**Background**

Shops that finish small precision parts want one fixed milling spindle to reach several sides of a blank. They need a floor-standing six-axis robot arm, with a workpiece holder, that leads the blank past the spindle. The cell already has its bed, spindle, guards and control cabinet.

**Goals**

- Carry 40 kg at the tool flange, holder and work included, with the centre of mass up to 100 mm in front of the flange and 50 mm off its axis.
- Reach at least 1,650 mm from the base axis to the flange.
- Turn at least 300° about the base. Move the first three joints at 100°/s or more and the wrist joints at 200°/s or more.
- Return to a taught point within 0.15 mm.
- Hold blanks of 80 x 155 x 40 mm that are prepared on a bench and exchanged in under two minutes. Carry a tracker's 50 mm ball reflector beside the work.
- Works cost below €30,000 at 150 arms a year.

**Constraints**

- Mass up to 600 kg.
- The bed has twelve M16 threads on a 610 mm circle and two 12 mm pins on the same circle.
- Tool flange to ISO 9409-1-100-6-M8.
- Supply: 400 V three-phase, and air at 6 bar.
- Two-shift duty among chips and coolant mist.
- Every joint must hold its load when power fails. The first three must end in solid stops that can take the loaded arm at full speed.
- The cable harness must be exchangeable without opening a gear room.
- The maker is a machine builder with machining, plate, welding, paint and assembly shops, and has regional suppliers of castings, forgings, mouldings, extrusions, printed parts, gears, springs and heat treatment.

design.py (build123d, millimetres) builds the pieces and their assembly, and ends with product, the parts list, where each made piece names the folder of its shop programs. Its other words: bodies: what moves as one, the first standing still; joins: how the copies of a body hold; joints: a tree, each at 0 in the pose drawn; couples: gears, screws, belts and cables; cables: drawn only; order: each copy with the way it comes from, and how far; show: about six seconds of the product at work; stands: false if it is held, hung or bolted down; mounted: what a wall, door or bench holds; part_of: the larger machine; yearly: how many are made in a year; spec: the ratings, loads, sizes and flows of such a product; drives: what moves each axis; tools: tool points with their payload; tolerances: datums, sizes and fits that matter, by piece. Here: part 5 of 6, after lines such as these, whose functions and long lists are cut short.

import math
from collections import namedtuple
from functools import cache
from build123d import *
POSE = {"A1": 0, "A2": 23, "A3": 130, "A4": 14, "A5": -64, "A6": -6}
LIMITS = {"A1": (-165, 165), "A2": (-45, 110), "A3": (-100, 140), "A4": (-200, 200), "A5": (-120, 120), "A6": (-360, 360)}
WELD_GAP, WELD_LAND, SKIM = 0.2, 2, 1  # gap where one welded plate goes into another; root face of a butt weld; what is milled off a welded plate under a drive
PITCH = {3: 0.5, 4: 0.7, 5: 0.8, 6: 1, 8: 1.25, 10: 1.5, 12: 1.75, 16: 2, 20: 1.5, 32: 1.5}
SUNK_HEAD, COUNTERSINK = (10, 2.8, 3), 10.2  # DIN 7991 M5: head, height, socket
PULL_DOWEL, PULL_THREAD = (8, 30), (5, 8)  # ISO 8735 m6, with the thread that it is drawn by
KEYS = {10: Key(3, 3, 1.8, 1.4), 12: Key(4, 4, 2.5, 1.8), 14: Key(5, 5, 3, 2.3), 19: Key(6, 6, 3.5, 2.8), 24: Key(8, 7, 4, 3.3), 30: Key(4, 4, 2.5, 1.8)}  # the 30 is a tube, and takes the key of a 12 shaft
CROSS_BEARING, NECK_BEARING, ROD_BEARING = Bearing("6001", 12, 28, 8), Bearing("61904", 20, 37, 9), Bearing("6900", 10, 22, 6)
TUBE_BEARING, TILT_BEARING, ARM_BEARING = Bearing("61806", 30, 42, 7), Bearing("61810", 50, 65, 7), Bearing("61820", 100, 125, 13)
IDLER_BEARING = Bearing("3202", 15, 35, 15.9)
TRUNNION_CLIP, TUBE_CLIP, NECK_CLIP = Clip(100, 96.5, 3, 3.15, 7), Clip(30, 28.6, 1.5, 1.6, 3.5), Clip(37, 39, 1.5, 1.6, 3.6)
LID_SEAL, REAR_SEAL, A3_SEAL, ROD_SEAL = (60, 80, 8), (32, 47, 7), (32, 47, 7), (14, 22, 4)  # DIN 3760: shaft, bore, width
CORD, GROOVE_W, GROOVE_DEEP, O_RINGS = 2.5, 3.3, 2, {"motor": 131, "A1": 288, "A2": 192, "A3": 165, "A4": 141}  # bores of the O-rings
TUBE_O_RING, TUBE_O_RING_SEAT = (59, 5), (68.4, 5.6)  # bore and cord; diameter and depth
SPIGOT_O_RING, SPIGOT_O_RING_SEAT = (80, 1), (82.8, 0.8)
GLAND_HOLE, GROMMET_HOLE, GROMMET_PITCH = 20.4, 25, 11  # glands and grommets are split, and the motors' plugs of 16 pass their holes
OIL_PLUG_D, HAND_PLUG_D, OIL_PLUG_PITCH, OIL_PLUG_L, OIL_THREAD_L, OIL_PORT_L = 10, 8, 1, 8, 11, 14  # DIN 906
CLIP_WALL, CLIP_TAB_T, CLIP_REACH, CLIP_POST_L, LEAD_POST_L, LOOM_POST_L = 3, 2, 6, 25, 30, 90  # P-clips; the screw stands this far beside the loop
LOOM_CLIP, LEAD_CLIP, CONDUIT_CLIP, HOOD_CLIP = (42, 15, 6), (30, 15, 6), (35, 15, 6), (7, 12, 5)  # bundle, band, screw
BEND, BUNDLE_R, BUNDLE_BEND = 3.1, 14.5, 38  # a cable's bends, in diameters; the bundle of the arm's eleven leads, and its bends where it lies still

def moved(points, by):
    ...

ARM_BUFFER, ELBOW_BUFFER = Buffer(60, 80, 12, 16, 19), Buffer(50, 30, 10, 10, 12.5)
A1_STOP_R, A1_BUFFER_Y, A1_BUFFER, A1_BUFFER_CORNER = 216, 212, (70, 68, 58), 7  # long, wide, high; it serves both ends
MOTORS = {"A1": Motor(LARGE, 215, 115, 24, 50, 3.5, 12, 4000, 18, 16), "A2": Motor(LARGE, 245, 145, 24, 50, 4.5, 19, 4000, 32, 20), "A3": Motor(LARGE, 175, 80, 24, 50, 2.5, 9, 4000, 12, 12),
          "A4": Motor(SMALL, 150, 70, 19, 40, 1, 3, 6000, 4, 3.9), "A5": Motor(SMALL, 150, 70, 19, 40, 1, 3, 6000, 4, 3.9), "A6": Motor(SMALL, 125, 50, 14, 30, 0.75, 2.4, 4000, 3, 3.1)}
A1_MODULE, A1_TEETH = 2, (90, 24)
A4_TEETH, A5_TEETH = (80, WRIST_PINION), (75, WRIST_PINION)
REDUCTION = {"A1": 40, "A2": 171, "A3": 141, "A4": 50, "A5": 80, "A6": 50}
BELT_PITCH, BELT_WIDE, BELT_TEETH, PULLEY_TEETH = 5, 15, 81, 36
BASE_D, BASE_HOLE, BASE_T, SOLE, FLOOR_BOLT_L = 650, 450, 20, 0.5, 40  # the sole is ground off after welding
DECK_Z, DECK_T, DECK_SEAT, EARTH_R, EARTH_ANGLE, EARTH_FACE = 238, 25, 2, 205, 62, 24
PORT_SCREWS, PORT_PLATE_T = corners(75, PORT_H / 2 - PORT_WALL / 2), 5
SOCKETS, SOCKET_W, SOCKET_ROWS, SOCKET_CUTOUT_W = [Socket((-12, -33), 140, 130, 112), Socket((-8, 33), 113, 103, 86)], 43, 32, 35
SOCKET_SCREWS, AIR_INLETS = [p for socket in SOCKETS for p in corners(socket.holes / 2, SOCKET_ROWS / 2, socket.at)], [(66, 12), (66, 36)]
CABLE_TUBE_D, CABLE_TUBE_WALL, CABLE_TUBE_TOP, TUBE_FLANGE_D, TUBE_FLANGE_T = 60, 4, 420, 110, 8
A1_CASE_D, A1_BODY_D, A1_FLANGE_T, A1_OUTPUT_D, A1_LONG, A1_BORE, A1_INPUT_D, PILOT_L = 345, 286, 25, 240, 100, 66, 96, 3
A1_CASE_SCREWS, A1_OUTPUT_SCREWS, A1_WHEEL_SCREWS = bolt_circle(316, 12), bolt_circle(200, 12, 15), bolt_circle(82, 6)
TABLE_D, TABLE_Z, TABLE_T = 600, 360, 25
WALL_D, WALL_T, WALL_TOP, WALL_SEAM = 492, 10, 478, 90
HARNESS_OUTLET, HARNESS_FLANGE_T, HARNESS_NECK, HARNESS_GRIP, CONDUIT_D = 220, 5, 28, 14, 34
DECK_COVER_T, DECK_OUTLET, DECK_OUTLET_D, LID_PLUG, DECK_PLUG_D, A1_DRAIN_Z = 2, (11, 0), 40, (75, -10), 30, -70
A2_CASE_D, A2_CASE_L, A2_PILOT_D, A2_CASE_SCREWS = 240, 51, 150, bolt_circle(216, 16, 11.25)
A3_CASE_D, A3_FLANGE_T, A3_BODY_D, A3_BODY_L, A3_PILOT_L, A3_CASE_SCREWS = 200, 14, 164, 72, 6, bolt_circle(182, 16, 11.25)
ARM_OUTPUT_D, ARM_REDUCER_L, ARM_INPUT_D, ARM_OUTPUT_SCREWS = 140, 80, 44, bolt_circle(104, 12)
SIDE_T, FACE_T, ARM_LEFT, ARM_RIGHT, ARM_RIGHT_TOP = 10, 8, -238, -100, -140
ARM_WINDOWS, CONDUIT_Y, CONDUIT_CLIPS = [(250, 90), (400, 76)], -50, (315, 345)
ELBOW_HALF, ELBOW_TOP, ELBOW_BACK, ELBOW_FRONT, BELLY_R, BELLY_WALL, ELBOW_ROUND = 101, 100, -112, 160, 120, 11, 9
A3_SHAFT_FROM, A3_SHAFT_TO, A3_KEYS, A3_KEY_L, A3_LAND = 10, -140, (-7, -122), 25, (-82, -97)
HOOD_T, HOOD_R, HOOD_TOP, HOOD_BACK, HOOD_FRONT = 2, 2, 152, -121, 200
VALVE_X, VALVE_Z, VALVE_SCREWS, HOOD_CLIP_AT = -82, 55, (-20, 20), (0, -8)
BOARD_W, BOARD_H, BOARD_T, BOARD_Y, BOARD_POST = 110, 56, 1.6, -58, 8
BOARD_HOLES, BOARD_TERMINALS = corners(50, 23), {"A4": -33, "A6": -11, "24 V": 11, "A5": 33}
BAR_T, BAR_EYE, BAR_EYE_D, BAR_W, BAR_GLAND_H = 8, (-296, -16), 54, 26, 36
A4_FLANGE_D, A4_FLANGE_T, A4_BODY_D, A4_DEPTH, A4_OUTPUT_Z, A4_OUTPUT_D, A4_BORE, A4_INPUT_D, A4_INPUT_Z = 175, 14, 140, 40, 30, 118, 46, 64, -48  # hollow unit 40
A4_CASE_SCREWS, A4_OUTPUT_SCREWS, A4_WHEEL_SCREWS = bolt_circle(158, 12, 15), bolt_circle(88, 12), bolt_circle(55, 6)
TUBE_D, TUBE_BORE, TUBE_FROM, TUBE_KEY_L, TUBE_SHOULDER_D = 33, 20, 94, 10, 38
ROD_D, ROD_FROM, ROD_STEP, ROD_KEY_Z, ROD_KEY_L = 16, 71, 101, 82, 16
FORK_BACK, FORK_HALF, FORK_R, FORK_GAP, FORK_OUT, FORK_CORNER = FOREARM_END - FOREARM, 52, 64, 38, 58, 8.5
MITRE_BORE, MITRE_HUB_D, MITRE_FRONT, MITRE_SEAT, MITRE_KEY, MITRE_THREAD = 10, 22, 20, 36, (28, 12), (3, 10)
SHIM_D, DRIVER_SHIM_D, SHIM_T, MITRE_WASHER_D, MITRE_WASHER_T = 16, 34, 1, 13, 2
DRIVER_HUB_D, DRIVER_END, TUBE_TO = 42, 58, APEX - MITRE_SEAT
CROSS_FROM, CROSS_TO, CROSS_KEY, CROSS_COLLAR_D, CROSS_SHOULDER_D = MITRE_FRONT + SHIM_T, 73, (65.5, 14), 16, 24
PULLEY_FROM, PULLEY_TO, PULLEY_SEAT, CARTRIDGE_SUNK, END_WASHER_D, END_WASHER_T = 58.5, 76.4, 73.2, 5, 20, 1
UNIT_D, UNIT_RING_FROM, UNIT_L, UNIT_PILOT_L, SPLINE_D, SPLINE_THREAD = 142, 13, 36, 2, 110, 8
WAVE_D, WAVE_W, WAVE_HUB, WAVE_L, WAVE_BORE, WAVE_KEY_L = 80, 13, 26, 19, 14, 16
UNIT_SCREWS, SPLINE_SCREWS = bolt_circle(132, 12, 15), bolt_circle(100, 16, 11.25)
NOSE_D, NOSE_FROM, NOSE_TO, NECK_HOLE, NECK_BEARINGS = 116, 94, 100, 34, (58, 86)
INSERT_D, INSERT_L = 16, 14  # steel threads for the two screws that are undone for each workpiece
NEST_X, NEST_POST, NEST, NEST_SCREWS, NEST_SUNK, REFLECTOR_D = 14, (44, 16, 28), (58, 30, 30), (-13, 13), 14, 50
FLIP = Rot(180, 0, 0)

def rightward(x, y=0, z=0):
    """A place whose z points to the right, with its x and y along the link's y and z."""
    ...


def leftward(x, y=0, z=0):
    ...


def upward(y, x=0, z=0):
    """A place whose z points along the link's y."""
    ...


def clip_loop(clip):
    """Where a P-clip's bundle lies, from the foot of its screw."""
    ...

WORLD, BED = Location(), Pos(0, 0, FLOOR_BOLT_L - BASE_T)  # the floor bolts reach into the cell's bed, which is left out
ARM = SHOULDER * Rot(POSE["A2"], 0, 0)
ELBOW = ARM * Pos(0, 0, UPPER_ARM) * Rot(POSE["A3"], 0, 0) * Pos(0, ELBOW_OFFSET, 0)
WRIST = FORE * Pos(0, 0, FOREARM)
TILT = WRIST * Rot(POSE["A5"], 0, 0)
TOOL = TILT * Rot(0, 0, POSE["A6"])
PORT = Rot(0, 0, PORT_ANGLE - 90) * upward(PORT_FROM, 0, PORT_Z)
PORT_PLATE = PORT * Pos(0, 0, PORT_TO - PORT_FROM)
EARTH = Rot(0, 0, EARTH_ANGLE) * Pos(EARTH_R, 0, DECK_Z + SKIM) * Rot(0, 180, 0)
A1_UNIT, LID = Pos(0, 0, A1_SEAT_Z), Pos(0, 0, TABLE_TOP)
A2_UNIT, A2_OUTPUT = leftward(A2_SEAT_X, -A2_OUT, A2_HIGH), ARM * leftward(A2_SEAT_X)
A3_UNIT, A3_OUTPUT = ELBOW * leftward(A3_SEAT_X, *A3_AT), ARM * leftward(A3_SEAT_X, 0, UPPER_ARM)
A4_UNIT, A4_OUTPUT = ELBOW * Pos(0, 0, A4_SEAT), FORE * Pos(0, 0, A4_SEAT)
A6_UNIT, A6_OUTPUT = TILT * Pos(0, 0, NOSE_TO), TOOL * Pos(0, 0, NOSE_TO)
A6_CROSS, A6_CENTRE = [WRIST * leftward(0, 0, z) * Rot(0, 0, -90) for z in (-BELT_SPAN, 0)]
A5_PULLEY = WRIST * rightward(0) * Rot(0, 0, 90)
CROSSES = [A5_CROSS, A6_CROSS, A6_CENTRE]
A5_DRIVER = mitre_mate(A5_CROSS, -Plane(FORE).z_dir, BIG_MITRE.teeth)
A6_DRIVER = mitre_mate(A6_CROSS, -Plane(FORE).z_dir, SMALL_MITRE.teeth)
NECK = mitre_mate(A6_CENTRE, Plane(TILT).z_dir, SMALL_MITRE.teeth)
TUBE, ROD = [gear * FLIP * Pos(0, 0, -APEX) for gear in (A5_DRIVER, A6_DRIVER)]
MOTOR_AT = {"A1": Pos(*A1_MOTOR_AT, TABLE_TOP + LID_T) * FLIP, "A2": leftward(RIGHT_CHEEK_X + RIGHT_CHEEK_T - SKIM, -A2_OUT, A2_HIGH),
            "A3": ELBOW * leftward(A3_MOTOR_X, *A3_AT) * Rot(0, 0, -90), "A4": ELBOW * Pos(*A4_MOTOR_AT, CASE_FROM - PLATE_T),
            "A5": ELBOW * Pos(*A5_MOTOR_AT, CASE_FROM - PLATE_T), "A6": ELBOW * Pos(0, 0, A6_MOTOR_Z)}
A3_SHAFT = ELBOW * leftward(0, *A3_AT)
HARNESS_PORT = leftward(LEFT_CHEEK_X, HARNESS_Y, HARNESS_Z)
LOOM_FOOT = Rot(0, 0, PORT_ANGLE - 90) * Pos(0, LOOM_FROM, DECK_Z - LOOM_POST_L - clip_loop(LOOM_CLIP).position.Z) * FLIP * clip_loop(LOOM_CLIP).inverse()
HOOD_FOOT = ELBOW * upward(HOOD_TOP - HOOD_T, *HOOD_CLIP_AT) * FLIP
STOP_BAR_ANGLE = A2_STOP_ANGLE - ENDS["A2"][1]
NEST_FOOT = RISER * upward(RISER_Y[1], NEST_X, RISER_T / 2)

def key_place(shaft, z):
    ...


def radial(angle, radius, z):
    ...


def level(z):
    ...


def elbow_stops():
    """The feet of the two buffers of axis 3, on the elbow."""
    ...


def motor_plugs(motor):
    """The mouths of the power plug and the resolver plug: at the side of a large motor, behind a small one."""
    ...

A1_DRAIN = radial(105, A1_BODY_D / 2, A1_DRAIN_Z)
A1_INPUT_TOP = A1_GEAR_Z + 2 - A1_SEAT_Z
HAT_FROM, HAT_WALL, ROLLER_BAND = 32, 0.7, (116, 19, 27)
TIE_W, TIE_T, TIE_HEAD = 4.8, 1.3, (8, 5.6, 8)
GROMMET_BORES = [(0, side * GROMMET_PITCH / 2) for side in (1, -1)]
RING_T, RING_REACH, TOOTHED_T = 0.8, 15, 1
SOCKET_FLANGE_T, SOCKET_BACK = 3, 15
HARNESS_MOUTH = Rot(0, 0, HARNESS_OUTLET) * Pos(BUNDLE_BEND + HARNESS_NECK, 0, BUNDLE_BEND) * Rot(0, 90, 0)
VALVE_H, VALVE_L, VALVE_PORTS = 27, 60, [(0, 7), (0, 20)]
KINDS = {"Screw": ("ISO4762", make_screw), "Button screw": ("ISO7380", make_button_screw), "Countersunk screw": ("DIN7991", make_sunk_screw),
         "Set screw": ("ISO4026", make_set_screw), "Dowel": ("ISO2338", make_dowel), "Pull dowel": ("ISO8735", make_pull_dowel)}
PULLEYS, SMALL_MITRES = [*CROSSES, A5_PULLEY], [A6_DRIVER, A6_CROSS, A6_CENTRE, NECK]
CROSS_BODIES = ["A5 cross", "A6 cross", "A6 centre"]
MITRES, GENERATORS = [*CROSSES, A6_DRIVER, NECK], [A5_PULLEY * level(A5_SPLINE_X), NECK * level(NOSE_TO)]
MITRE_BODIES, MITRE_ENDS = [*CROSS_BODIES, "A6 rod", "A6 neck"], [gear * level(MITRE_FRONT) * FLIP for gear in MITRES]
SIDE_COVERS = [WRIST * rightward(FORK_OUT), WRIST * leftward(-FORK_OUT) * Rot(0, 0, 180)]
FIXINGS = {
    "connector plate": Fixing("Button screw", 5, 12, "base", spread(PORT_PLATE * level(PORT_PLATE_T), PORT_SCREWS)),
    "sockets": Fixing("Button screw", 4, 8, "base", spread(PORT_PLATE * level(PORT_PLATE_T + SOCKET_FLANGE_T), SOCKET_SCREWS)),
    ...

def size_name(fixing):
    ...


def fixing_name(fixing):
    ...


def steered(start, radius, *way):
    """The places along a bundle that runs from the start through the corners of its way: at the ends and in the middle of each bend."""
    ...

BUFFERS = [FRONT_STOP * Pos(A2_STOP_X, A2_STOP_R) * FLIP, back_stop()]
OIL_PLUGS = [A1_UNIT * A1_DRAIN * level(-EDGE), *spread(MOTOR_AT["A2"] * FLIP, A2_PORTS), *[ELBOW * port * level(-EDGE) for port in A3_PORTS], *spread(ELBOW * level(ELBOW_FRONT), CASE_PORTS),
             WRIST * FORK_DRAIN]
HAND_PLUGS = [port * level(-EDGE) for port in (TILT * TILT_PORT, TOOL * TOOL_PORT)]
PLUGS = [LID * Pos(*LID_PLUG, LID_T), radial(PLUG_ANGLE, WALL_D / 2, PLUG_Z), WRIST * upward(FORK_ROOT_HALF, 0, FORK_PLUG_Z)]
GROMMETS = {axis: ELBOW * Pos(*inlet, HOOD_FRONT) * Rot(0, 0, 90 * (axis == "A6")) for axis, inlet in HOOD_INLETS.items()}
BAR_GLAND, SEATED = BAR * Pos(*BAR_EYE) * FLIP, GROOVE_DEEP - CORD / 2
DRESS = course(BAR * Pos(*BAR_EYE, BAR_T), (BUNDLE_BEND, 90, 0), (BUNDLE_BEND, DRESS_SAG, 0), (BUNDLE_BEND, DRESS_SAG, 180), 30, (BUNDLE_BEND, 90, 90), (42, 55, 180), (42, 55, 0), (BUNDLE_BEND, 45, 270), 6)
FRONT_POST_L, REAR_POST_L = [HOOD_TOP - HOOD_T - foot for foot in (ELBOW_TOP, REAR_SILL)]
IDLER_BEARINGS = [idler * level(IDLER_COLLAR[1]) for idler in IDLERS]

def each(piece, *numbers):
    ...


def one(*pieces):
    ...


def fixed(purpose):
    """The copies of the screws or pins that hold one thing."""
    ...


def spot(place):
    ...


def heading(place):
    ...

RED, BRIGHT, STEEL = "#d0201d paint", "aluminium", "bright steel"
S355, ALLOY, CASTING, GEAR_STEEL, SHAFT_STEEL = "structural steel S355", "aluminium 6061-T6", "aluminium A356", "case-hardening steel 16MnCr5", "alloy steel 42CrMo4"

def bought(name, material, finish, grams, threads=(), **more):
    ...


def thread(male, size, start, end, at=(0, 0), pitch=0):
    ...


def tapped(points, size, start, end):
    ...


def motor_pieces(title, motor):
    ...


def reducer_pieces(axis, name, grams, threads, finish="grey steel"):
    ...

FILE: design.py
def bearing_pieces(title, bearing, grams, kind="deep groove", play=""):
    name = f"{kind} ball bearing {bearing.name}-2RS{play}, {bearing.bore} x {bearing.outer} x {bearing.wide}"
    return {f"{title} bearing {ring} ring": bought(name, "bearing steel", "ground steel", round(grams * share, 1))
            for ring, share in (("inner", 0.35), ("outer", 0.65))}


def circlip(clip, grams):
    return bought(f"{'shaft circlip DIN 471' if clip.groove < clip.seat else 'bore circlip DIN 472'} {clip.seat} x {clip.thick}", "spring steel", "blackened steel", grams)


def key(shaft, length):
    wide, high = KEYS[shaft][:2]
    return bought(f"parallel key DIN6885 A {wide} x {high} x {length}, steel C45", "steel C45", STEEL, round(wide * high * length * 0.0073, 1))


def buffer(sizes, grams):
    name = f"polyurethane stop buffer {sizes.d} x {sizes.long}, 90 Shore A, with steel base and cap, stud M{sizes.stud}"
    return bought(name, "steel and polyurethane", "#c4231f plastic", grams, [thread(True, sizes.stud, 0, -sizes.stud_l)])


def p_clip(sizes, grams):
    return bought("rubber-lined steel loop clamp for a bundle of {}, band {}, hole for M{}".format(*sizes), "mild steel S235", "zinc steel", grams)


def seal(sizes, grams, rubber="nbr"):
    return bought("rotary shaft seal {} x {} x {}, type A, {}".format(*sizes, rubber), "rubber", "black rubber", grams)


ARM_OUTPUT = lambda size: tapped(ARM_OUTPUT_SCREWS, size, ARM_REDUCER_L, ARM_REDUCER_L - 22)
SPLINE_THREADS = tapped(SPLINE_SCREWS, 5, 0, SPLINE_THREAD)
DRAIN_THREAD = {"male": False, "d": OIL_PLUG_D, "pitch": OIL_PLUG_PITCH, "from": list(A1_DRAIN.position), "to": list((A1_DRAIN * level(-OIL_THREAD_L)).position)}
HAT_UNIT = "strain wave reducer, high-torque hat unit 32 with crossed roller bearing, 142 x 36, {} N m, peak {}"
# The bearing of the A4 unit may carry 849 N m of tilt as it runs. The level forearm with its load asks 360, and the drives of axes 2 and 3 are ramped to keep within it.
BOUGHT = {
    **{name: piece for title, axis in (("A1", "A1"), ("A2", "A2"), ("A3", "A3"), ("Wrist", "A4"), ("A6", "A6")) for name, piece in motor_pieces(title, MOTORS[axis]).items()},
    **reducer_pieces("A1", "hollow cycloidal reducer with main bearings, 1960 N m", (21000, 24000, 2200),
                     ([DRAIN_THREAD], tapped(A1_OUTPUT_SCREWS, 12, -A1_LONG, 22 - A1_LONG), tapped(A1_WHEEL_SCREWS, 6, A1_INPUT_TOP, A1_INPUT_TOP - 13))),
    **reducer_pieces("A2", "cycloidal reducer with main bearings, 1760 N m running, 4400 N m at rest, start and stop", (9500, 11000, 550), (tapped(A2_CASE_SCREWS, 10, 0, 20), ARM_OUTPUT(12), ()), RED),
    **reducer_pieces("A3", "cycloidal reducer with main bearings, 1000 N m", (4600, 8600, 550), ((), ARM_OUTPUT(10), ()), RED),
    **reducer_pieces("A4", "strain wave reducer, hollow unit 40 with crossed roller bearing, 137 N m", (5200, 1540, 660),
                     ((), tapped(A4_OUTPUT_SCREWS, 6, A4_OUTPUT_Z, A4_OUTPUT_Z - 12), tapped(A4_WHEEL_SCREWS, 4, A4_INPUT_Z, A4_INPUT_Z + 9))),
    **reducer_pieces("A5", HAT_UNIT.format(153, 395), (950, 820, 270), ((), SPLINE_THREADS, ())),
    **reducer_pieces("A6", HAT_UNIT.format(99, 281), (820, 950, 270), (SPLINE_THREADS, (), ())),
    **bearing_pieces("Arm", ARM_BEARING, 310), **bearing_pieces("Tube", TUBE_BEARING, 26), **bearing_pieces("Tilt", TILT_BEARING, 52),
    **bearing_pieces("Rod", ROD_BEARING, 10, play="/C3"), **bearing_pieces("Cross", CROSS_BEARING, 22, play="/C3"), **bearing_pieces("Neck", NECK_BEARING, 37), **bearing_pieces("Idler", IDLER_BEARING, 66, "double row"),
    "Trunnion circlip": circlip(TRUNNION_CLIP, 52), "Tube circlip": circlip(TUBE_CLIP, 3.2), "Neck circlip": circlip(NECK_CLIP, 3.7),
    "A3 key": key(MOTORS["A3"].shaft, A3_KEY_L), "Tube key": key(TUBE_BEARING.bore, TUBE_KEY_L), "Rod key": key(MOTORS["A6"].shaft, ROD_KEY_L), "Small key": key(CROSS_BEARING.bore, CROSS_KEY[1]),
    "Generator key": key(WAVE_BORE, WAVE_KEY_L), "Mitre key": key(MITRE_BORE, MITRE_KEY[1]),
    "A1 shaft seal": seal(LID_SEAL, 39), "A3 shaft seal": seal(A3_SEAL, 13), "A4 shaft seal": seal(REAR_SEAL, 13), "Rod seal": seal(ROD_SEAL, 2, "fkm"),
    "Spigot O-ring": {"bought": "ORING {}x{}".format(*SPIGOT_O_RING)},
    "Wave washer": bought("wave spring washer for a bearing bore of 42, 41.6 x 35 x 0.5, 4 high when free, 75 N", "spring steel", STEEL, 1.6, flexible=True),
    "Mitre shim": bought(f"shim ring DIN 988 {MITRE_BORE} x {SHIM_D} x {SHIM_T}", "spring steel", STEEL, 1),
    "Driver shim": bought(f"laminated shim ring {TUBE_BEARING.bore} x {DRIVER_SHIM_D}, peeled to {SHIM_T}", "stainless steel", STEEL, 1.5),
    "Mitre washer": bought(f"thick washer M3, {MITRE_WASHER_D} x {MITRE_WASHER_T}, hardened", "steel C45", "blackened steel", 2),
    **{f"{name[0].upper()}{name[1:]} O-ring": {"bought": f"ORING {bore}x{CORD}"} for name, bore in O_RINGS.items()},
    "Tube O-ring": {"bought": "ORING {}x{}".format(*TUBE_O_RING)},
    "Mitre driver": bought("mitre gear, module 2, 25 teeth, hardened, bore 30 with keyway", GEAR_STEEL, "blackened steel", 240,
                           [{"male": False, "d": 5, "pitch": PITCH[5], "from": [-DRIVER_HUB_D / 2, 0, DRIVER_END - 8], "to": [-TUBE_BEARING.bore / 2, 0, DRIVER_END - 8]}]),
    "Large mitre gear": bought("mitre gear, module 2, 25 teeth, hardened, bore 10 with keyway and recess", GEAR_STEEL, "blackened steel", 130),
    "Small mitre gear": bought("mitre gear, module 1.5, 20 teeth, hardened, bore 10 with keyway and recess", GEAR_STEEL, "blackened steel", 55),
    "Pulley": bought(f"timing pulley HTD 5M, {PULLEY_TEETH} teeth, {BELT_WIDE} mm belt, bore {CROSS_BEARING.bore}, keyway, steel", "steel C45", "blackened steel", 290),
    "Belt": bought(f"timing belt round-tooth 5 mm, {BELT_WIDE} wide, endless, {BELT_TEETH * BELT_PITCH} long, {BELT_TEETH} teeth", "rubber", "black rubber", 21, flexible=True),
    **{f"{hub} washer": bought(f"penny washer M4, {END_WASHER_D} x {END_WASHER_T}, zinc steel", "mild steel S235", "zinc steel", 2.4) for hub in ("Pulley", "Generator")},
    "Cross spacer": bought("ground steel spacer sleeve 12.1 x 16 x 4", "steel C45", STEEL, 2.7),
    "Buffer": buffer(ARM_BUFFER, 480), "Elbow buffer": buffer(ELBOW_BUFFER, 130),
    "A1 buffer": bought("polyurethane buffer block {} x {} x {}, 90 Shore A, between two bonded steel plates".format(*A1_BUFFER), "steel and polyurethane", "#c4231f plastic", 650),
    **{f"{name} plug": bought(f"screw plug DIN906 M{size}x1, taper, steel, hexagon socket {size // 2}", "mild steel S235", "zinc steel", grams, [thread(True, size, 0, -OIL_PLUG_L, pitch=OIL_PLUG_PITCH)])
       for name, size, grams in (("Oil", OIL_PLUG_D, 3.8), ("Hand", HAND_PLUG_D, 2.5))},
    "Thread insert": bought(f"solid steel thread insert M10 in M{INSERT_D}, {INSERT_L} long, hardened, set with thread lock", SHAFT_STEEL, "blackened steel", 13,
                            [thread(True, INSERT_D, 0, -INSERT_L), thread(False, 10, 0, -INSERT_L)]),
    "Deck plug": bought(f"snap-in blanking cap for a {DECK_PLUG_D} mm hole in {DECK_COVER_T} mm sheet", "PA6", "black plastic", 2.8),
    "Loom clip": p_clip(LOOM_CLIP, 26), "Lead clip": p_clip(LEAD_CLIP, 20), "Harness clip": p_clip(CONDUIT_CLIP, 23), "Hood clip": p_clip(HOOD_CLIP, 5.5), "Hood nut": {"bought": "ISO4032 M5"},
    **{f"{name} post": bought(f"steel spacer bolt M6, {long} long, stud 10", "mild steel S235", "zinc steel", round(0.67 * long), [thread(True, 6, 0, -10), thread(False, 6, long, long - 12)])
       for name, long in (("Loom", LOOM_POST_L), ("Lead", LEAD_POST_L), ("Clip", CLIP_POST_L))},
    **{f"{name} tie": bought(f"self-locking nylon tie, {TIE_W} wide, drawn tight and cut off", "PA66", "white plastic", 1.2, flexible=True) for name in ("Bar", "Cable")},
    "Screw plug": bought("screw plug M12 with collar and sealing lip", "mild steel S235", "blackened steel", 42, [thread(True, 12, 0, -9)]),
    "Power socket": bought("heavy-duty bulkhead socket, size 24 B, modular, keyed, with leading earth: 9 contacts of 40 A at 690 V and 18 of 16 A at 500 V", "aluminium", "grey paint", 420),
    "Signal socket": bought("heavy-duty bulkhead socket, size 16 B, keyed, 72 contacts of 10 A at 250 V", "aluminium", "grey paint", 290),
    "Earth washer": bought("serrated lock washer DIN 6798 A 6.4", "spring steel", "zinc steel", 0.4),
    "Earth terminal": bought("crimp ring terminal M6, bare, 1.5-2.5 mm2", "copper, tinned", "tin", 1.1),
    "Air inlet": bought("push-in bulkhead fitting M12, 8 mm tube, 10 bar", "brass", "nickel", 24, [thread(True, 12, 0, -SOCKET_BACK)]),
    "Inlet nut": {"bought": "ISO4035 M12"},
    "Conduit elbow": bought("flanged elbow of 90 degrees for conduit 34, latching, IP66", "PA6", "black plastic", 110),
    "Conduit gland": bought("conduit gland M32 x 1.5 for conduit 34", "PA6", "black plastic", 38, [thread(True, 32, 0, -8)]),
    "Cable gland": bought("split cable gland M20 x 1.5 for leads with their plugs on, slit insert for 7 mm, IP66", "PA6", "black plastic", 11, [thread(True, 20, 0, -8)]),
    "Gland nut": bought("locknut M20 x 1.5", "PA6", "black plastic", 1.5, [thread(False, 20, 0, 4)]),
    **{f"{name} grommet": bought(f"slit rubber grommet for a {GROMMET_HOLE} mm hole, 2 mm panel, for two leads of {leads} mm", "rubber", "black rubber", 4, flexible=True)
       for name, leads in (("Hood", "7 and 5"), ("A6", "7"))},
    "Deck grommet": bought("rubber grommet for a 40 mm hole, 40 x 32, 2 mm panel", "rubber", "black rubber", 5, flexible=True),
    **{f"{end} hood post": bought(f"steel spacer bolt M5, {long} long, stud 8", "mild steel S235", "zinc steel", round(0.48 * long), [thread(True, 5, 0, -8), thread(False, 5, long, long - 10)])
       for end, long in (("Front", FRONT_POST_L), ("Rear", REAR_POST_L))},
    "Board post": bought("brass spacer bolt M3, 8 long, stud 6", "brass", "brass", 1.8, [thread(True, 3, 0, -6), thread(False, 3, BOARD_POST, BOARD_POST - 6)]),
    "Valve": bought("pneumatic solenoid valve 3/2 with push-in ports for 8 mm tube, 24 V DC 3 W", "aluminium", BRIGHT, 130),
    "Valve nut": {"bought": "ISO10511 M3"},
    "Reflector nest": bought("nest for a tracker's reflector, M6", "aluminium", "black paint", 170, [thread(False, 6, NEST[1], NEST[1] - 12)]),
    "Reflector": bought(f"corner-cube reflector, ball {REFLECTOR_D}, on a foot with stud M6", "stainless steel", "chrome", 420, [thread(True, 6, 0, -9)]),
    "Floor bolt": {"bought": f"ISO4762 M16x{FLOOR_BOLT_L}", "finish": "zinc steel", "hosted": True},
    **{fixing_name(fixing): {"bought": f"{KINDS[fixing.kind][0]} {size_name(fixing)}"} for fixing in FIXINGS.values()},
}
BOUGHT[fixing_name(FIXINGS["case dowels"])] = bought("hardened dowel pin with internal thread, ISO 8735 {} m6 x {}".format(*PULL_DOWEL), "bearing steel", "ground steel", 10.5,
                                                     [thread(False, PULL_THREAD[0], PULL_DOWEL[1], PULL_DOWEL[1] - PULL_THREAD[1])])
BOUGHT[fixing_name(FIXINGS["A5 case"])] = bought(f"countersunk socket screw DIN 7991 {size_name(FIXINGS['A5 case'])}, class 10.9", "steel", "blackened steel", 5.7,
                                                [thread(True, FIXINGS["A5 case"].size, -SUNK_HEAD[1], -FIXINGS["A5 case"].length)])
for purpose in ("rails", "hood clip"):
    BOUGHT[fixing_name(FIXINGS[purpose])]["finish"] = "zinc steel"


def still(title, number=1):
    return [f"{title} motor {part}-{number}" for part in ("housing", "stator", "brake", "resolver")]


def motor(title, number=1):
    return [*still(title, number), f"{title} motor rotor-{number}"]


def reducer(axis):
    return one(*[f"{axis} reducer {part}" for part in ("case", "output", "input")])


def rings(title, number=1):
    return [f"{title} bearing {ring} ring-{number}" for ring in ("inner", "outer")]


def gear_parts(number):
    return [MITRE_GEARS[number - 1], *[f"Mitre {piece}-{number}" for piece in ("shim", "key", "washer")]]


def cross_parts(number):
    return [*gear_parts(number), *[f"{piece}-{number}" for piece in ("Cross shaft", "Cross spacer", "Small key", "Pulley", "Pulley washer")], *each("Cross bearing inner ring", 2 * number - 1, 2 * number)]


MITRE_GEARS, HOOD_GROMMETS = ["Large mitre gear-1", *each("Small mitre gear", 2, 3, 1, 4)], [*each("Hood grommet", 1, 2), "A6 grommet-1"]
HOOD_POST_COPIES, IDLER_BODIES = [*each("Front hood post", 1, 2), *each("Rear hood post", 1, 2)], ["A5 idler", "A6 idler"]
BODIES = {
    "base": one("Base flange", "A1 reducer output"),
    "carousel": [*one("Turntable", "Ring wall", "Left cheek", "Right cheek", "Motor ring", "Outer cheek", "Heel plate", "Zero block", "Stop lug", "Gear lid", "A1 shaft seal", "Deck cover", "Deck grommet",
                      "A1 reducer case", "A1 O-ring", "A2 reducer case", "A2 O-ring", "Trunnion", "Arm bearing inner ring", "Trunnion circlip", "Stop block", "Back stop", "Deck plug", "Conduit elbow",
                      "Lead post", "Lead clip"),
                 *still("A1"), *still("A2"), *each("Motor O-ring", 1, 2), *each("Screw plug", 1, 2), *each("Buffer", 1, 2), *each("Oil plug", 1, 2, 3)],
    "upper arm": [*one("Left plate", "Right plate", "Hub wrapper", "Hub cup", "Bearing boss", "Head ring", "Head disc", "Head cover", "Cable cover", "A2 reducer output", "A3 reducer output", "Arm bearing outer ring"),
                  *each("Face plate", 1, 2), *one("Stop bar", "Elbow striker"), *each("Clip post", 1, 2), *each("Harness clip", 1, 2)],
    "elbow": [*one("Elbow housing", "Gear case", "Motor plate", "A3 reducer case", "A3 O-ring", "A4 reducer case", "Hood", "Valve", "Brake board", "Rear cap", "Conduit bar", "Conduit gland"),
              *still("A3"), *still("Wrist", 1), *still("Wrist", 2), *still("A6"), "Motor O-ring-3", *each("Elbow buffer", 1, 2), *HOOD_POST_COPIES, *each("Board post", 1, 2, 3, 4), *each("Valve nut", 1, 2),
              *HOOD_GROMMETS, *each("Cable gland", 1, 2, 3, 4), *each("Gland nut", 1, 2, 3, 4), *each("Oil plug", 4, 5, 6, 7), *each("Spigot O-ring", 1, 2, 3),
              *one("Elbow stop", "A3 shaft seal", "A4 O-ring", "Hood frame", "Hood gasket", "Cap gasket", "Hood clip", "Hood nut", "Bar tie", "Cable tie")],
    "forearm": [*one("Forearm", "Roll flange", "A4 reducer output", "A4 shaft seal", "Wrist fork", "A5 reducer case", "Input cover", "Tube bearing outer ring", "Tilt bearing inner ring"), "Oil plug-8",
                *each("Side cover", 1, 2), *each("Cartridge", 1, 2, 3), *each("Cross bearing outer ring", *range(1, 9)), *each("Belt", 1, 2), "Screw plug-3",
                *each("Belt eccentric", 1, 2), *each("Idler bearing inner ring", 1, 2)],
    "hand": [*one("Tilt body", "A5 reducer output", "A6 reducer case", "Tilt bearing outer ring", "Neck circlip"), *each("Neck bearing outer ring", 1, 2), "Hand plug-1"],
    "flange": [*one("Tool flange", "A6 reducer output", "Holder plate", "Riser", "Workpiece", "Nest post", "Reflector nest", "Reflector"), *each("Rail", 1, 2), *each("Thread insert", 1, 2), "Hand plug-2"],
    "A1 input": one("A1 reducer input", "A1 wheel"),
    "A1 rotor": one("A1 motor rotor", "A1 pinion"),
    "A2 rotor": one("A2 motor rotor", "A2 reducer input"),
    "A3 rotor": [*one("A3 motor rotor", "A3 coupling", "A3 shaft", "A3 reducer input"), *each("A3 key", 1, 2)],
    "A4 input": [*one("A4 reducer input", "A4 wheel", "Wave washer"), "Tube bearing outer ring-2"],
    "A4 rotor": one("Wrist motor rotor", "Wrist pinion"),
    "A5 rotor": ["Wrist motor rotor-2", "Wrist pinion-2"],
    "A5 tube": [*one("Wrist tube", "A5 wheel", "Tube circlip", "Mitre driver", "Driver shim", "Rod bearing outer ring", "Rod seal"), *each("Tube bearing inner ring", 1, 2), *each("Tube key", 1, 2)],
    "A5 input": [*one("A5 reducer input", "Input shaft", "Generator key", "Generator washer"), "Pulley-4", "Pulley washer-4", "Small key-4", "Cross spacer-4", *each("Cross bearing inner ring", 7, 8)],
    "A6 rod": [*one("A6 motor rotor", "A6 coupling", "Wrist rod", "Rod key", "Rod bearing inner ring"), *gear_parts(4)],
    **{body: cross_parts(n) for n, body in enumerate(CROSS_BODIES, 1)},
    "A6 neck": [*one("Neck shaft", "A6 reducer input"), *gear_parts(5), "Generator key-2", "Generator washer-2", *each("Neck bearing inner ring", 1, 2)],
    **{body: each("Idler bearing outer ring", n) for n, body in enumerate(IDLER_BODIES, 1)},
}
for purpose, fixing in FIXINGS.items():
    BODIES[fixing.body] += fixed(purpose)


def joined(how, piece, *others):
    return [[piece, other, how] for other in others]


GUSSETS, FACE_PLATES = each("Gusset", 1, 2, 3, 4), each("Face plate", 1, 2)
# The welds are MAG fillets all round: a = 6 on the pedestal, the carousel and the stops, a = 5 on the upper arm, a = 3 on the cable tube; the face plates are welded through to the head ring.
# Inside the ring wall, the right cheek, the outer cheek and the heel plate are butt-welded to the turntable with full penetration, and tested by ultrasound; their heels are ground smooth.
# At the 4400 N m of axis 2 the right cheek's heel bears 51 MPa, under the endurance limit of class FAT 71. Beside the left cheek's pad the ring wall is welded from inside only.
JOINS = [
    *joined("weld", "Drum-1", *one("Base flange", "Deck", "Connector frame"), *GUSSETS), *joined("weld", "Deck-1", *GUSSETS), *joined("weld", "Base flange-1", *GUSSETS), *joined("weld", "Cable tube-1", "Cable tube flange-1"),
    *joined("weld", "Turntable-1", *one("Ring wall", "Right cheek", "Outer cheek", "Heel plate", "Back stop")), *joined("weld", "Ring wall-1", *one("Right cheek", "Outer cheek")),
    *joined("weld", "Heel plate-1", *one("Right cheek", "Outer cheek")), *joined("weld", "Hood-1", "Hood frame-1"), *joined("glue", "Hood frame-1", "Hood gasket-1"), *joined("glue", "Rear cap-1", "Cap gasket-1"),
    *joined("weld", "Motor ring-1", *one("Right cheek", "Outer cheek", "Zero block")), *joined("weld", "Right cheek-1", "Stop block-1"),
    *joined("weld", "Left plate-1", *one("Bearing boss", "Hub wrapper", "Head ring"), *FACE_PLATES), *joined("weld", "Right plate-1", *one("Hub cup", "Hub wrapper", "Head ring"), *FACE_PLATES),
    *joined("weld", "Head ring-1", "Head disc-1", *FACE_PLATES), *joined("weld", "Stop bar-1", *one("Left plate", "Right plate")), *joined("weld", "Elbow striker-1", "Right plate-1", *FACE_PLATES),
    *joined("press", "Turntable-1", *fixed("lid dowels")), *joined("press", "Left cheek-1", *fixed("cheek dowels")), *joined("press", "A2 reducer output-1", *fixed("A2 dowels")),
    *joined("press", "Elbow housing-1", *fixed("case dowels")), *joined("press", "Gear case-1", *fixed("plate dowels")),
    *joined("press", "Tool flange-1", *fixed("tool dowel")), *joined("press", "Gear lid-1", "A1 shaft seal-1"), *joined("press", "Roll flange-1", "A4 shaft seal-1"),
    *joined("press", "Cable tube-1", "Tube O-ring-1"),  # stretched over the tube
    *joined("press", "Cable tube-1", "Tube liner-1"), *joined("press", "Stop post-1", "A1 buffer-1"), *joined("press", "Trunnion-1", "Arm bearing inner ring-1"), *joined("press", "Elbow housing-1", "A3 shaft seal-1"),
    *joined("press", "Forearm-1", *fixed("fork dowel")), *joined("press", "Holder plate-1", *fixed("pallet dowels")), *joined("press", "Riser-1", *fixed("work dowels")),
    *joined("press", "Wrist tube-1", *each("Tube bearing inner ring", 1, 2), "Rod bearing outer ring-1", "Rod seal-1"), *joined("press", "Wrist rod-1", "Rod bearing inner ring-1"),
    *[join for n in (1, 2, 3) for piece, ring in (("Cross shaft", "inner"), ("Cartridge", "outer")) for join in joined("press", f"{piece}-{n}", *each(f"Cross bearing {ring} ring", 2 * n - 1, 2 * n))],
    *joined("press", "Input shaft-1", *each("Cross bearing inner ring", 7, 8)), *joined("press", "Input cover-1", *each("Cross bearing outer ring", 7, 8)), *joined("press", "Tilt body-1", "Tilt bearing outer ring-1"),
    *joined("press", "Neck shaft-1", *each("Neck bearing inner ring", 1, 2)),
    *[[f"Belt eccentric-{n}", f"Idler bearing inner ring-{n}", "press"] for n in (1, 2)],
    *joined("snap", "Trunnion circlip-1", "Trunnion-1"), *joined("snap", "Tube circlip-1", "Wrist tube-1"), *joined("snap", "Neck circlip-1", "Tilt body-1"),
    *joined("snap", "Deck cover-1", "Deck grommet-1", "Deck plug-1"), *joined("snap", "Hood-1", *HOOD_GROMMETS),
]


def hinge(name, on, place, moves=None):
    limits = {"range": [end - POSE[name] for end in LIMITS[name]]} if name in LIMITS else {}
    return {"name": name, "type": "hinge", "on": on, "moves": moves or name, "at": spot(place), "axis": heading(place), **limits}


JOINTS = [
    hinge("A1", "base", level(TABLE_Z - A1_LONG / 2), "carousel"), hinge("A2", "carousel", A2_UNIT * level(A2_CASE_L / 2) * FLIP, "upper arm"),
    hinge("A3", "upper arm", A3_UNIT * level(A3_BODY_L / 2) * FLIP, "elbow"), hinge("A4", "elbow", A4_UNIT * level(A4_FLANGE_T), "forearm"),
    hinge("A5", "forearm", WRIST * rightward(0), "hand"), hinge("A6", "hand", A6_UNIT * level(ROLLER_BAND[1]), "flange"),
    hinge("A1 input", "carousel", A1_UNIT), hinge("A1 rotor", "carousel", MOTOR_AT["A1"]), hinge("A2 rotor", "carousel", MOTOR_AT["A2"]), hinge("A3 rotor", "elbow", MOTOR_AT["A3"]),
    hinge("A4 input", "elbow", A4_UNIT), hinge("A4 rotor", "elbow", MOTOR_AT["A4"]), hinge("A5 rotor", "elbow", MOTOR_AT["A5"]),
    hinge("A5 tube", "forearm", A5_DRIVER * level(DRIVER_END)), hinge("A6 rod", "forearm", A6_DRIVER * level(FORK_GAP)), hinge("A5 input", "forearm", A5_PULLEY * level(FORK_GAP + 10)),
    *[hinge(body, on, cross * level(FORK_GAP + 10)) for body, on, cross in zip(CROSS_BODIES, ("forearm", "forearm", "hand"), CROSSES)], hinge("A6 neck", "hand", NECK * level(NECK_BEARINGS[1])),
    *[hinge(body, "forearm", bearing * level(IDLER_BEARING.wide / 2)) for body, bearing in zip(IDLER_BODIES, IDLER_BEARINGS)],
]


def unit(axis, follows, sense, hat_held=False):
    return {"follows": follows, "drive": axis, "ratio": sense * (REDUCTION[axis] + hat_held), "between": one(f"{axis} reducer input", f"{axis} reducer output"), "unit": True}


def mesh(follows, drive, ratio, *between):
    return {"follows": follows, "drive": drive, "ratio": ratio, "between": list(between)}


COUPLES = [
    unit("A1", "A1 input", -1), mesh("A1 rotor", "A1 input", A1_TEETH[0] / A1_TEETH[1], "A1 pinion-1", "A1 wheel-1"), unit("A2", "A2 rotor", -1), unit("A3", "A3 rotor", 1),
    unit("A4", "A4 input", -1), mesh("A4 rotor", "A4 input", -A4_TEETH[0] / A4_TEETH[1], "Wrist pinion-1", "A4 wheel-1"),
    unit("A5", "A5 input", 1, hat_held=True), {"follows": "A5 cross", "drive": "A5 input", "between": each("Pulley", 1, 4), "belt": "Belt-1"},
    mesh("A5 tube", "A5 cross", -1, "Mitre driver-1", "Large mitre gear-1"), mesh("A5 rotor", "A5 tube", A5_TEETH[0] / A5_TEETH[1], "Wrist pinion-2", "A5 wheel-1"),
    unit("A6", "A6 neck", -1), mesh("A6 centre", "A6 neck", -1, *each("Small mitre gear", 3, 4)),
    {"follows": "A6 cross", "drive": "A6 centre", "between": each("Pulley", 2, 3), "belt": "Belt-2"}, mesh("A6 rod", "A6 cross", -1, *each("Small mitre gear", 1, 2)),
    *[{"follows": body, "drive": driver, "between": [f"Idler bearing outer ring-{n}", f"Pulley-{n}"], "belt": f"Belt-{n}", "crossed": True}
      for n, (body, driver) in enumerate(zip(IDLER_BODIES, CROSS_BODIES), 1)],
]


def drive(axis, title, rated, peak, speed, number=1, **more):
    return {"joint": axis, "by": [f"{title} motor {part}-{number}" for part in ("stator", "rotor")], "rated": rated, "peak": peak, "speed": speed, "brake": True, **more}


# Rated is no more than a drive's reducer bears for its full life; the drives' current limits keep the peaks.
# The A6 motor turns with axis 5 as well as with axis 4
DRIVES = [drive("A1", "A1", 1500, 3500, 140), drive("A2", "A2", 1760, 4400, 120), drive("A3", "A3", 1000, 2200, 140), drive("A4", "Wrist", 137, 400, 250),
          drive("A5", "Wrist", 150, 390, 250, 2, **{"with": "A4"}), drive("A6", "A6", 80, 200, 350, **{"with": "A4"})]


def put(names, place=None, travel=0):
    """A step of the assembly: the pieces come in along the z of the place."""
    return {"put": names if isinstance(names, list) else [names], **({"from": heading(place), "travel": travel} if place else {})}


def led(name, *moves):
    """A step in which something comes in round a corner; the moves are (place, travel), from its seat outward."""
    return {"put": [name], "path": [[round(travel * v, 3) for v in heading(place)] for place, travel in moves]}


def fit(*purposes):
    return [put(fixed(purpose), FIXINGS[purpose].places[0], FIXINGS[purpose].length + 2) for purpose in purposes]


def fit_from_the_side(purpose):
    """Screws that have something over their heads are brought in from outside their ring."""
    fixing = FIXINGS[purpose]
    middle = sum((place.position for place in fixing.places), Vector()) / len(fixing.places)
    return [led(name, (place, fixing.length + 1), (Location(Plane(middle, z_dir=place.position - middle)), 40)) for name, place in zip(fixed(purpose), fixing.places)]


def group(name, place, travel, *steps):
    return [{"group": name, "steps": list(steps)}, put(f"@{name}", place, travel)]


LEFT, RIGHT, BELOW, FRONT, BACK, TOP = leftward(0), rightward(0), FLIP, ELBOW, ELBOW * FLIP, ELBOW * upward(0)


def bearing_pair(number):
    place = PULLEYS[number - 1]
    return [put(rings("Cross", 2 * number - 1), place * FLIP, 20), put(f"Cross spacer-{number}", place, 15), put(rings("Cross", 2 * number), place, 10)]


def plugs(*numbers):
    return [put(f"Oil plug-{n}", OIL_PLUGS[n - 1], OIL_PORT_L) for n in numbers]

def mitre_gear(number):
    gear, shim, key, washer = gear_parts(number)
    end = MITRE_ENDS[number - 1]
    return [put(shim, end, 20), put(key, MITRES[number - 1] * key_place(MITRE_BORE, 0), 5), put(gear, end, 20), put(washer, end, 12), *fit(f"{MITRE_BODIES[number - 1]} gear")]


def cartridge(number):
    """The shaft is pressed in against a sleeve on the far inner ring."""
    body, cross = CROSS_BODIES[number - 1], CROSSES[number - 1]
    shaft = group(f"{body} shaft", cross * FLIP, 45, put(f"Cross shaft-{number}"), *mitre_gear(number))
    return [*group(f"{body} cartridge", cross, 55, put(f"Cartridge-{number}"), *bearing_pair(number), *shaft,
                   put(f"Small key-{number}", cross * key_place(CROSS_BEARING.bore, 0), 5)), *fit(f"{body} cartridge")]


def wrist_motor(axis, number):
    steps = [put(motor("Wrist", number)), put(f"Spigot O-ring-{number}", FRONT, 45), put(f"Wrist pinion-{number}", FRONT, 30), *fit(f"{axis} pinion")]
    return [{"group": f"{axis} motor", "steps": steps}, led(f"@{axis} motor", (BACK, 44), (TOP, 110)), *fit(f"{axis} motor")]


def belt_drive(side, number, pulleys, bodies):
    place = SIDE_COVERS[number - 1]
    return [*group(f"{side} belt", place, 20, put(each("Pulley", *pulleys)), {"put": [f"Belt-{number}"], "in_place": "wound"}), put(each("Pulley washer", *pulleys), place, 5),
            *fit(*[f"{body} pulley" for body in bodies]), *group(f"{side} idler", place, 20, put(f"Belt eccentric-{number}"), put(rings("Idler", number), place, 18)), *fit(f"{side} idler"),
            put(f"Side cover-{number}", place, 20), *fit(f"{side} cover")]


# Each weldment is machined and painted before anything is screwed to it, and the pedestal stands on a trestle until the floor bolts go in.
PEDESTAL_ORDER = [
    put("Base flange-1"), put("Drum-1", WORLD, 20), put(GUSSETS, WORLD, 340), put("Deck-1", WORLD, 130), put("Connector frame-1", PORT, 40),
    put("Stop post-1", WORLD, 100), *[led(screw, (BELOW, FIXINGS["stop post"].length + 1), (upward(0) * FLIP, 60)) for screw in fixed("stop post")[::-1]],
    put("A1 buffer-1", WORLD, 90), put("Stop hatch-1", upward(0), 20), *fit("hatch 1", "hatch 2"),
    *group("cable tube", BELOW, 430, put("Cable tube-1"), put("Cable tube flange-1", BELOW, 10)), *fit("cable tube"), put("Tube O-ring-1", WORLD, 170), put("Tube liner-1", WORLD, 200),
    put("Earth washer-1", BELOW, DECK_Z), put("Earth terminal-1", BELOW, DECK_Z), *fit("earth"), put("Loom post-1", BELOW, 20), put("Loom clip-1", BELOW, 20), *fit("base clip"),
    *group("connectors", PORT, 20, put("Connector plate-1"), put(one("Power socket", "Signal socket"), PORT, 20), *fit("sockets"), put(each("Air inlet", 1, 2), PORT, 20),
           put(each("Inlet nut", 1, 2), PORT * FLIP, 15)), *fit("connector plate"),
]
CAROUSEL_ORDER = [
    *group("carousel", WORLD, 170, put("Turntable-1"), put("Ring wall-1", WORLD, 10), put("Right cheek-1", WORLD, 100), put("Stop block-1", LEFT, 30), put("Heel plate-1", WORLD, 100),
           put("Motor ring-1", RIGHT, 10), put("Outer cheek-1", WORLD, 100), put("Zero block-1", WORLD, 60), put("Back stop-1", WORLD, 100),
           put("Left cheek-1", LEFT, 10), *fit("left cheek", "cheek dowels"), put("Stop lug-1", BELOW, 10), *fit("stop lug"), *plugs(2, 3),
           *group("A1 reducer", BELOW, 60, put(reducer("A1")), put("A1 O-ring-1", WORLD, 10), *plugs(1)), *fit("A1 case"), put("A1 wheel-1", WORLD, 120), *fit("A1 wheel")),
    *fit("A1 output", "lid dowels"), *group("gear lid", WORLD, 100, put("Gear lid-1"), put("A1 shaft seal-1", WORLD, 10), put("Screw plug-1", WORLD, 12)), *fit("gear lid"),
    put("Screw plug-2", PLUGS[1], 12), put("Conduit elbow-1", LEFT, 25), *fit("conduit elbow"), put("Lead post-1", WORLD, 20), put("Lead clip-1", WORLD, 20), *fit("carousel clip"),
    *group("deck cover", WORLD, 370, put("Deck cover-1"), put("Deck grommet-1", WORLD, 8), put("Deck plug-1", WORLD, 10)), *fit("deck cover"),
    *group("A1 motor", WORLD, 130, put(motor("A1")), put("Motor O-ring-1", BELOW, 55), put("A1 pinion-1", BELOW, 40), *fit("A1 pinion")), *fit("A1 motor"),
]
ARM_ORDER = [
    {"group": "upper arm", "steps": [
        put("Left plate-1"), put("Bearing boss-1", RIGHT, 30), put("Hub wrapper-1", RIGHT, 30), *group("right side", RIGHT, 30, put("Right plate-1"), put("Hub cup-1", LEFT, 20)),
        *group("head", ARM, 30, put("Head ring-1"), put("Head disc-1", LEFT, 65)), put("Face plate-1", ARM * upward(0), 20), put("Face plate-2", ARM * upward(0) * FLIP, 20),
        put("Stop bar-1", ARM * Rot(STOP_BAR_ANGLE, 0, 0) * upward(0), 70), put("Elbow striker-1", RIGHT, 20), put(reducer("A2"), RIGHT, 80), *fit("A2 output", "A2 dowels"), put("A2 O-ring-1", RIGHT, 8)]},
    led("@upper arm", (LEFT, PILOT_L + SKIM + 1), (Rot(60, 0, 0), 360)), *fit("A2 case"),
    *group("trunnion", LEFT, 60, put("Trunnion-1"), put(rings("Arm"), RIGHT, 25), put("Trunnion circlip-1", RIGHT, 10)), *fit("trunnion"),
    *group("A2 motor", RIGHT, 140, put(motor("A2")), put("Motor O-ring-2", LEFT, 55)), *fit("A2 motor"),
    *[put(f"Buffer-{n}", place, 20) for n, place in enumerate(BUFFERS, 1)], put(each("Clip post", 1, 2), LEFT, 20), put(each("Harness clip", 1, 2), LEFT, 20), *fit("upper arm clip"),
]
FOREARM_ORDER = [
    put("Gear case-1"), *fit("plate dowels"), *plugs(6, 7), *group("A4 reducer", FRONT, 65, put(reducer("A4")), put("A4 O-ring-1", BACK, 55), put("A4 wheel-1", BACK, 10), *fit("A4 wheel")), *fit("A4 case"),
    *group("roll flange", FRONT, 30, put("Roll flange-1"), put("A4 shaft seal-1", FRONT, 10)), *fit("A4 output"), put("Forearm-1", FRONT, 10), *fit("forearm"),
    *group("tube", FRONT, 460, put("Wrist tube-1"), put(rings("Tube", 1), FRONT, 32), put("Driver shim-1", FRONT, 25),
           put("Tube key-2", TUBE * key_place(TUBE_BEARING.bore, 0), 5), put("Mitre driver-1", FRONT, 25), *fit("mitre driver")),
    put("Wave washer-1", BACK, 35), put(rings("Tube", 2), BACK, 30), put("Tube key-1", TUBE * key_place(TUBE_BEARING.bore, 0), 5), put("A5 wheel-1", BACK, 25), put("Tube circlip-1", BACK, 8),
    *group("rod", FRONT, 510, put("Wrist rod-1"), put(rings("Rod"), FRONT, 30), *mitre_gear(4)),
    put("Rod seal-1", BACK, 30), put("Rod key-1", ROD * key_place(MOTORS["A6"].shaft, 0), 6), put("Motor plate-1", BACK, 12), *fit("motor plate"),
]
ELBOW_ORDER = [
    *group("elbow", RIGHT, 100, put("Elbow housing-1"), put("A3 shaft seal-1", LEFT, 25), *plugs(4, 5), *group("forearm", TOP, 190, *FOREARM_ORDER), *fit("case dowels", "gear case"),
           *group("A3 reducer", LEFT, 10, put(reducer("A3")), put("A3 O-ring-1", RIGHT, 10)), *fit("A3 case"),
           *group("A3 motor", RIGHT, 250, put(motor("A3")), put("Motor O-ring-3", LEFT, 55), put("A3 coupling-1", LEFT, 45),
                  *group("A3 shaft", LEFT, 40, put("A3 shaft-1"), put(each("A3 key", 1, 2), A3_SHAFT * key_place(MOTORS["A3"].shaft, 0), 8)), *fit("A3 coupling")), *fit("A3 motor"),
           *group("elbow stop", LEFT, 10, put("Elbow stop-1"), *[put(f"Elbow buffer-{n}", ELBOW * foot, 12) for n, foot in enumerate(elbow_stops(), 1)]), *fit("elbow stop")),
    *fit("A3 output"), put("Head cover-1", LEFT, 10), *fit("head cover"), *wrist_motor("A5", 2), *wrist_motor("A4", 1),
    *group("A6 motor", BACK, 210, put(motor("A6")), put("Spigot O-ring-3", FRONT, 35), put("A6 coupling-1", FRONT, 30), *fit("A6 coupling")), *fit("A6 motor"),
    *group("conduit bar", FRONT, 60, put("Conduit bar-1"), put("Conduit gland-1", BACK, 10)), *fit("conduit bar"), put("Cable cover-1", LEFT, 40), *fit("cover back", "cover front"),
    put(each("Board post", 1, 2, 3, 4), BACK, 8), put("Brake board-1", BACK, 10), *fit("board"),
    *group("rear cap", BACK, 20, put("Rear cap-1"), put("Cap gasket-1", FRONT, 8), put(each("Cable gland", 3, 4), BACK, 10), put(each("Gland nut", 3, 4), FRONT, 45)), *fit("rear cap"), put(HOOD_POST_COPIES, TOP, 70),
    *group("hood", TOP, 55, put("Hood-1"), put("Hood frame-1", TOP * FLIP, 10), put("Hood gasket-1", TOP * FLIP, 10), put(HOOD_GROMMETS, FRONT, 8),
           put(each("Cable gland", 1, 2), BACK, 10), put(each("Gland nut", 1, 2), FRONT, 10),
           put("Valve-1", TOP, 10), *fit("valve"), put(each("Valve nut", 1, 2), TOP * FLIP, 8), *fit("hood clip"), put("Hood clip-1", HOOD_FOOT, 12), put("Hood nut-1", HOOD_FOOT, 12)), *fit("hood"),
    *[{"put": [tie], "in_place": "tied"} for tie in one("Bar tie", "Cable tie")],
]
WRIST_ORDER = [
    *fit("fork dowel"), put("Wrist fork-1", FRONT, 40), *fit_from_the_side("fork"), *fit("fork mounts"), put("Screw plug-3", PLUGS[2], 12), *plugs(8),
    *group("hand", TILT, 140, put("Tilt body-1"), put(rings("Tilt"), A6_CENTRE, 10), put("Hand plug-1", HAND_PLUGS[0], OIL_PORT_L),
           *group("neck", TILT, 100, put("Neck shaft-1"), put(rings("Neck", 1), TILT * FLIP, 50), put(rings("Neck", 2), TILT, 40), *mitre_gear(5),
                  put("Generator key-2", NECK * key_place(WAVE_BORE, 0), 6)), put("Neck circlip-1", TILT, 35),
           put(reducer("A6"), TILT, 25), *fit_from_the_side("A6 case"), put("Generator washer-2", TILT, 20), *fit("A6 neck generator"), put("Tool flange-1", TILT, 10), *fit_from_the_side("A6 output")),
    *group("A5 reducer", A5_PULLEY, 50, put("Input cover-1"), *bearing_pair(4), put("Input shaft-1", A5_PULLEY * FLIP, 40), put("Small key-4", A5_PULLEY * key_place(CROSS_BEARING.bore, 0), 5),
           put("Generator key-1", A5_PULLEY * key_place(WAVE_BORE, 0), 6), put(reducer("A5"), A5_PULLEY * FLIP, 40), put("Generator washer-1", A5_PULLEY * FLIP, 5), *fit("A5 input generator")),
    *fit("A5 case"), *cartridge(3), *fit("A5 output"), *cartridge(1), *cartridge(2),
    *belt_drive("right", 1, (1, 4), ("A5 cross", "A5 input")), *belt_drive("left", 2, (2, 3), ("A6 cross", "A6 centre")),
]
HOLDER_ORDER = [
    put("Hand plug-2", TOOL, 20), *fit("tool dowel"), put("Holder plate-1", TOOL, 15), put(each("Thread insert", 1, 2), TOOL, 30), *fit("holder", "pallet dowels"),
    *group("work", TOOL, 15, put("Riser-1"), *fit("work dowels"), put("Workpiece-1", TOOL, 12), *fit("workpiece"), put(each("Rail", 1, 2), TOOL * FLIP, 10), *fit("riser")), *fit("rails"),
    *group("nest", NEST_FOOT, 10, put("Nest post-1"), put("Reflector nest-1", NEST_FOOT, 10)), *fit("nest"), put("Reflector-1", NEST_FOOT, 12),
]


def station(body, place):
    return [body, spot(place), heading(place)]


def laid(body, frame, d, *way):
    """The stations of a cable that runs through the corners of its way with bends of BEND diameters."""
    at = [Vector(corner) for corner in way]
    runs = [(after - before).normalized() for before, after in zip(at, at[1:])]
    stations = [(at[0], runs[0])]
    for corner, a, b in zip(at[1:], runs, runs[1:]):
        back = BEND * d * math.tan(math.radians(a.get_angle(b) / 2))
        stations += [(corner - a * back, a), (corner + b * back, b)]
    return [station(body, frame * Location(Plane(point, z_dir=run))) for point, run in [*stations, (at[-1], runs[-1])]]


def cable(d, through, finish="black rubber"):
    return {"d": d, "finish": finish, "through": through}


def riser(pole, lane):
    """The stations from the connector plate round the loom's loop, to the foot of the cable tube."""
    return [station("base", place) for place in (PORT_PLATE * Pos(*pole, PORT_PLATE_T - SOCKET_BACK) * FLIP, *[place * Pos(*lane) for place in LOOM])]


def to_motor(d, pole, lane, high, *way, plug):
    return cable(d, riser(pole, lane) + laid("carousel", WORLD, d, (*lane, CABLE_TUBE_TOP), (*lane, high), *way, (plug * level(BEND * d + 12)).position, plug.position))


def arm_lead(line, *way, finish="black rubber"):
    """In one length from the connector plate: up the cable tube, through the conduit, and tied in one bundle along the bar and round the root of the forearm."""
    d, across, up = CORES[line]
    tied = [(body, place * Pos(across, up)) for body, place in HARNESS]
    loose = laid("elbow", ELBOW, d, *[in_elbow(DRESS[-1] * Pos(across, up, lead)) for lead in (0, 13)], *way)
    return cable(d, riser(POLES[line], tuple(tied[0][1].position)[:2]) + [station(*place) for place in tied] + loose, finish)


def untied_z(line):
    return in_elbow(DRESS[-1] * Pos(*CORES[line][1:]))[2]


def plug_of(axis, which):
    return MOTOR_AT[axis] * motor_plugs(MOTORS[axis])[which]


def in_elbow(place):
    return tuple((ELBOW.inverse() * place).position)


def inlet_of(line):
    """Where a wrist motor's lead passes its grommet."""
    axis, kind = line.split()
    return in_elbow(GROMMETS[axis] * Pos(*GROMMET_BORES[kind == "resolver"]))[:2]


def under_hood(line, lane, plug):
    (x, y, end), z, inlet = in_elbow(plug), untied_z(line), inlet_of(line)
    turn = end - BEND * CORES[line][0] - 0.5
    return arm_lead(line, (*inlet, z), (*inlet, HOOD_FRONT - 14), (*lane, ELBOW_FRONT), (*lane, turn), (x, y, turn), (x, y, end))


def over_the_back(line, lane, gland, plug, arch):
    (x, y, end), z, inlet, held = in_elbow(plug), untied_z(line), inlet_of(line), in_elbow(HOOD_FOOT * Pos(gland[0], 0) * clip_loop(HOOD_CLIP))
    return arm_lead(line, (*inlet, z), (*inlet, HOOD_FRONT - 12), (*lane, ELBOW_FRONT + 4), (*lane, 80), *[(*held[:2], held[2] + side * 18) for side in (1, -1)], (*gland, -85),
                    (*gland, arch + 45), (gland[0], gland[1] - 25, arch), (x, y + 25, arch), (x, y, arch + 45), (x, y, end))


def to_a3(line, z, plug):
    x, y, end = in_elbow(plug)
    return arm_lead(line, (-60, HOOD_TOP - 5, z), (ELBOW_HALF - 5, HOOD_TOP - 5, z), (ELBOW_HALF + 5, 75, z + 25), (ELBOW_HALF + 20, 5, z), (x, y, end + 56), (x, y, end))


def board_lead(terminal, *way):
    start = (-BOARD_TERMINALS[terminal], BOARD_Y + BOARD_H / 2 - 2, ELBOW_BACK - BOARD_POST - BOARD_T - 4)
    return cable(4, laid("elbow", ELBOW, 4, start, (start[0], way[0][1], start[2]), *way), "grey rubber")


def brake_lead(axis):
    x, y, z = in_elbow(plug_of(axis, 0) * level(-5))
    return board_lead(axis, (-BOARD_TERMINALS[axis], 50, z), (x, y - 8, z))


def earth_lead():
    pole = PORT_PLATE * Pos(*POLES["earth"], PORT_PLATE_T - SOCKET_BACK)
    way = [pole, pole * level(-105), *[EARTH * Pos(x, 0, TOOTHED_T + 2) for x in (55, RING_REACH)]]
    return cable(3.6, laid("base", WORLD, 3.6, *[place.position for place in way]), "#9fc72b plastic")


BLUE = "#2f6fd0 plastic"
POWER = {"A1 power": (0, 0), "A2 power": (-20, 0), "A3 power": (34, 0), "A4 power": (14, -9), "A5 power": (14, 9), "A6 power": (22, 0), "earth": (50, 0)}
SIGNAL = {"A1 resolver": (-20, 0), "A2 resolver": (-30, 0), "A3 resolver": (-8, -7), "A4 resolver": (-8, 7), "A5 resolver": (4, -7), "A6 resolver": (4, 7), "valve": (16, 0)}
POLES = {**{line: pole for lines, socket in zip((POWER, SIGNAL), SOCKETS) for line, pole in zip(lines, moved(lines.values(), socket.at))}, **dict(zip(("air", "exhaust"), AIR_INLETS))}
VALVE_MOUTH, VALVE_COIL = VALVE_Z + VALVE_L / 2 + 4, VALVE_Z - VALVE_L / 2 - 28
CORES = {"A3 power": (10, 6.6, -1.6), "A3 resolver": (5, 10.2, 5), "A4 power": (7, 0.6, -10.2), "A4 resolver": (5, 6.6, -9.2), "A5 power": (7, -8.6, -5.8), "A5 resolver": (5, -1.2, 2.6),
         "A6 power": (7, 2.6, 10), "A6 resolver": (7, -2, -3.6), "air": (8, -5, 8.6), "exhaust": (8, -9.4, 1.8), "valve": (4, 5.6, 5.4)}  # diameter and place in the conduit
# From its clip the loom hangs in a loose loop round the pedestal. Axis 1 twists it over the 1150 mm from the clip to the top of the cable tube, 145 degrees a metre; here the loop is fast to the base
LOOM = [LOOM_FOOT * clip_loop(LOOM_CLIP) * FLIP * radial(270, along, 0) for along in (-10, 10)]
LOOM += [Pos(x, y) * radial(way, 0, z) for x, y, z, way in ((70, 70, 118, 0), (160, -20, 100, 270), (50, -130, 75, 180), (-60, -130, 65, 180), (-125, -65, 60, 90), (-60, 0, 60, 0))]
LOOM = [*[place * Rot(0, 0, -90) for place in LOOM], level(120)]
# The arm's eleven leads run unbroken from the base's sockets. The harness is changed whole, with its conduit, elbow and bar: at the base its crimped contacts are unlatched and drawn
# up the cable tube, and at the elbow its plugs pass the holes of the split glands and grommets.
# Two clips hold the conduit in the middle of the upper arm. On either side it lies in a wave under the cover, and feeds its joint from there; no bend is under three diameters.
# From the lower clip to the conduit elbow 595 mm are laid, and axis 2 needs 562 at most; from the upper clip to the gland 560 are laid, and axis 3 needs 536.
CONDUIT_X, BUNDLE_LANE, BUNDLE_HIGH = ARM_LEFT - CLIP_POST_L - clip_loop(CONDUIT_CLIP).position.Z, (-6, 0), WALL_TOP - BUNDLE_R - 1.5
ELBOW_WAVE = [(-273, 40, 700), (-265, 55, 565), (CONDUIT_X, CONDUIT_Y, 470), (CONDUIT_X, CONDUIT_Y, CONDUIT_CLIPS[1])]
SHOULDER_WAVE = [(CONDUIT_X, CONDUIT_Y, 265), (-300, 50, 150), (-325, 0, -60)]
ELBOW_SPAN = steered(BAR_GLAND * level(BAR_GLAND_H), BEND * CONDUIT_D, (BAR_GLAND * level(BAR_GLAND_H + 70)).position, *[(ARM * Pos(corner)).position for corner in ELBOW_WAVE])
SHOULDER_SPAN = steered(ELBOW_SPAN[-1] * level(CONDUIT_CLIPS[1] - CONDUIT_CLIPS[0]), BEND * CONDUIT_D, *[(ARM * Pos(corner)).position for corner in SHOULDER_WAVE],
                        *[(HARNESS_PORT * HARNESS_MOUTH * level(z)).position for z in (22, 0)])
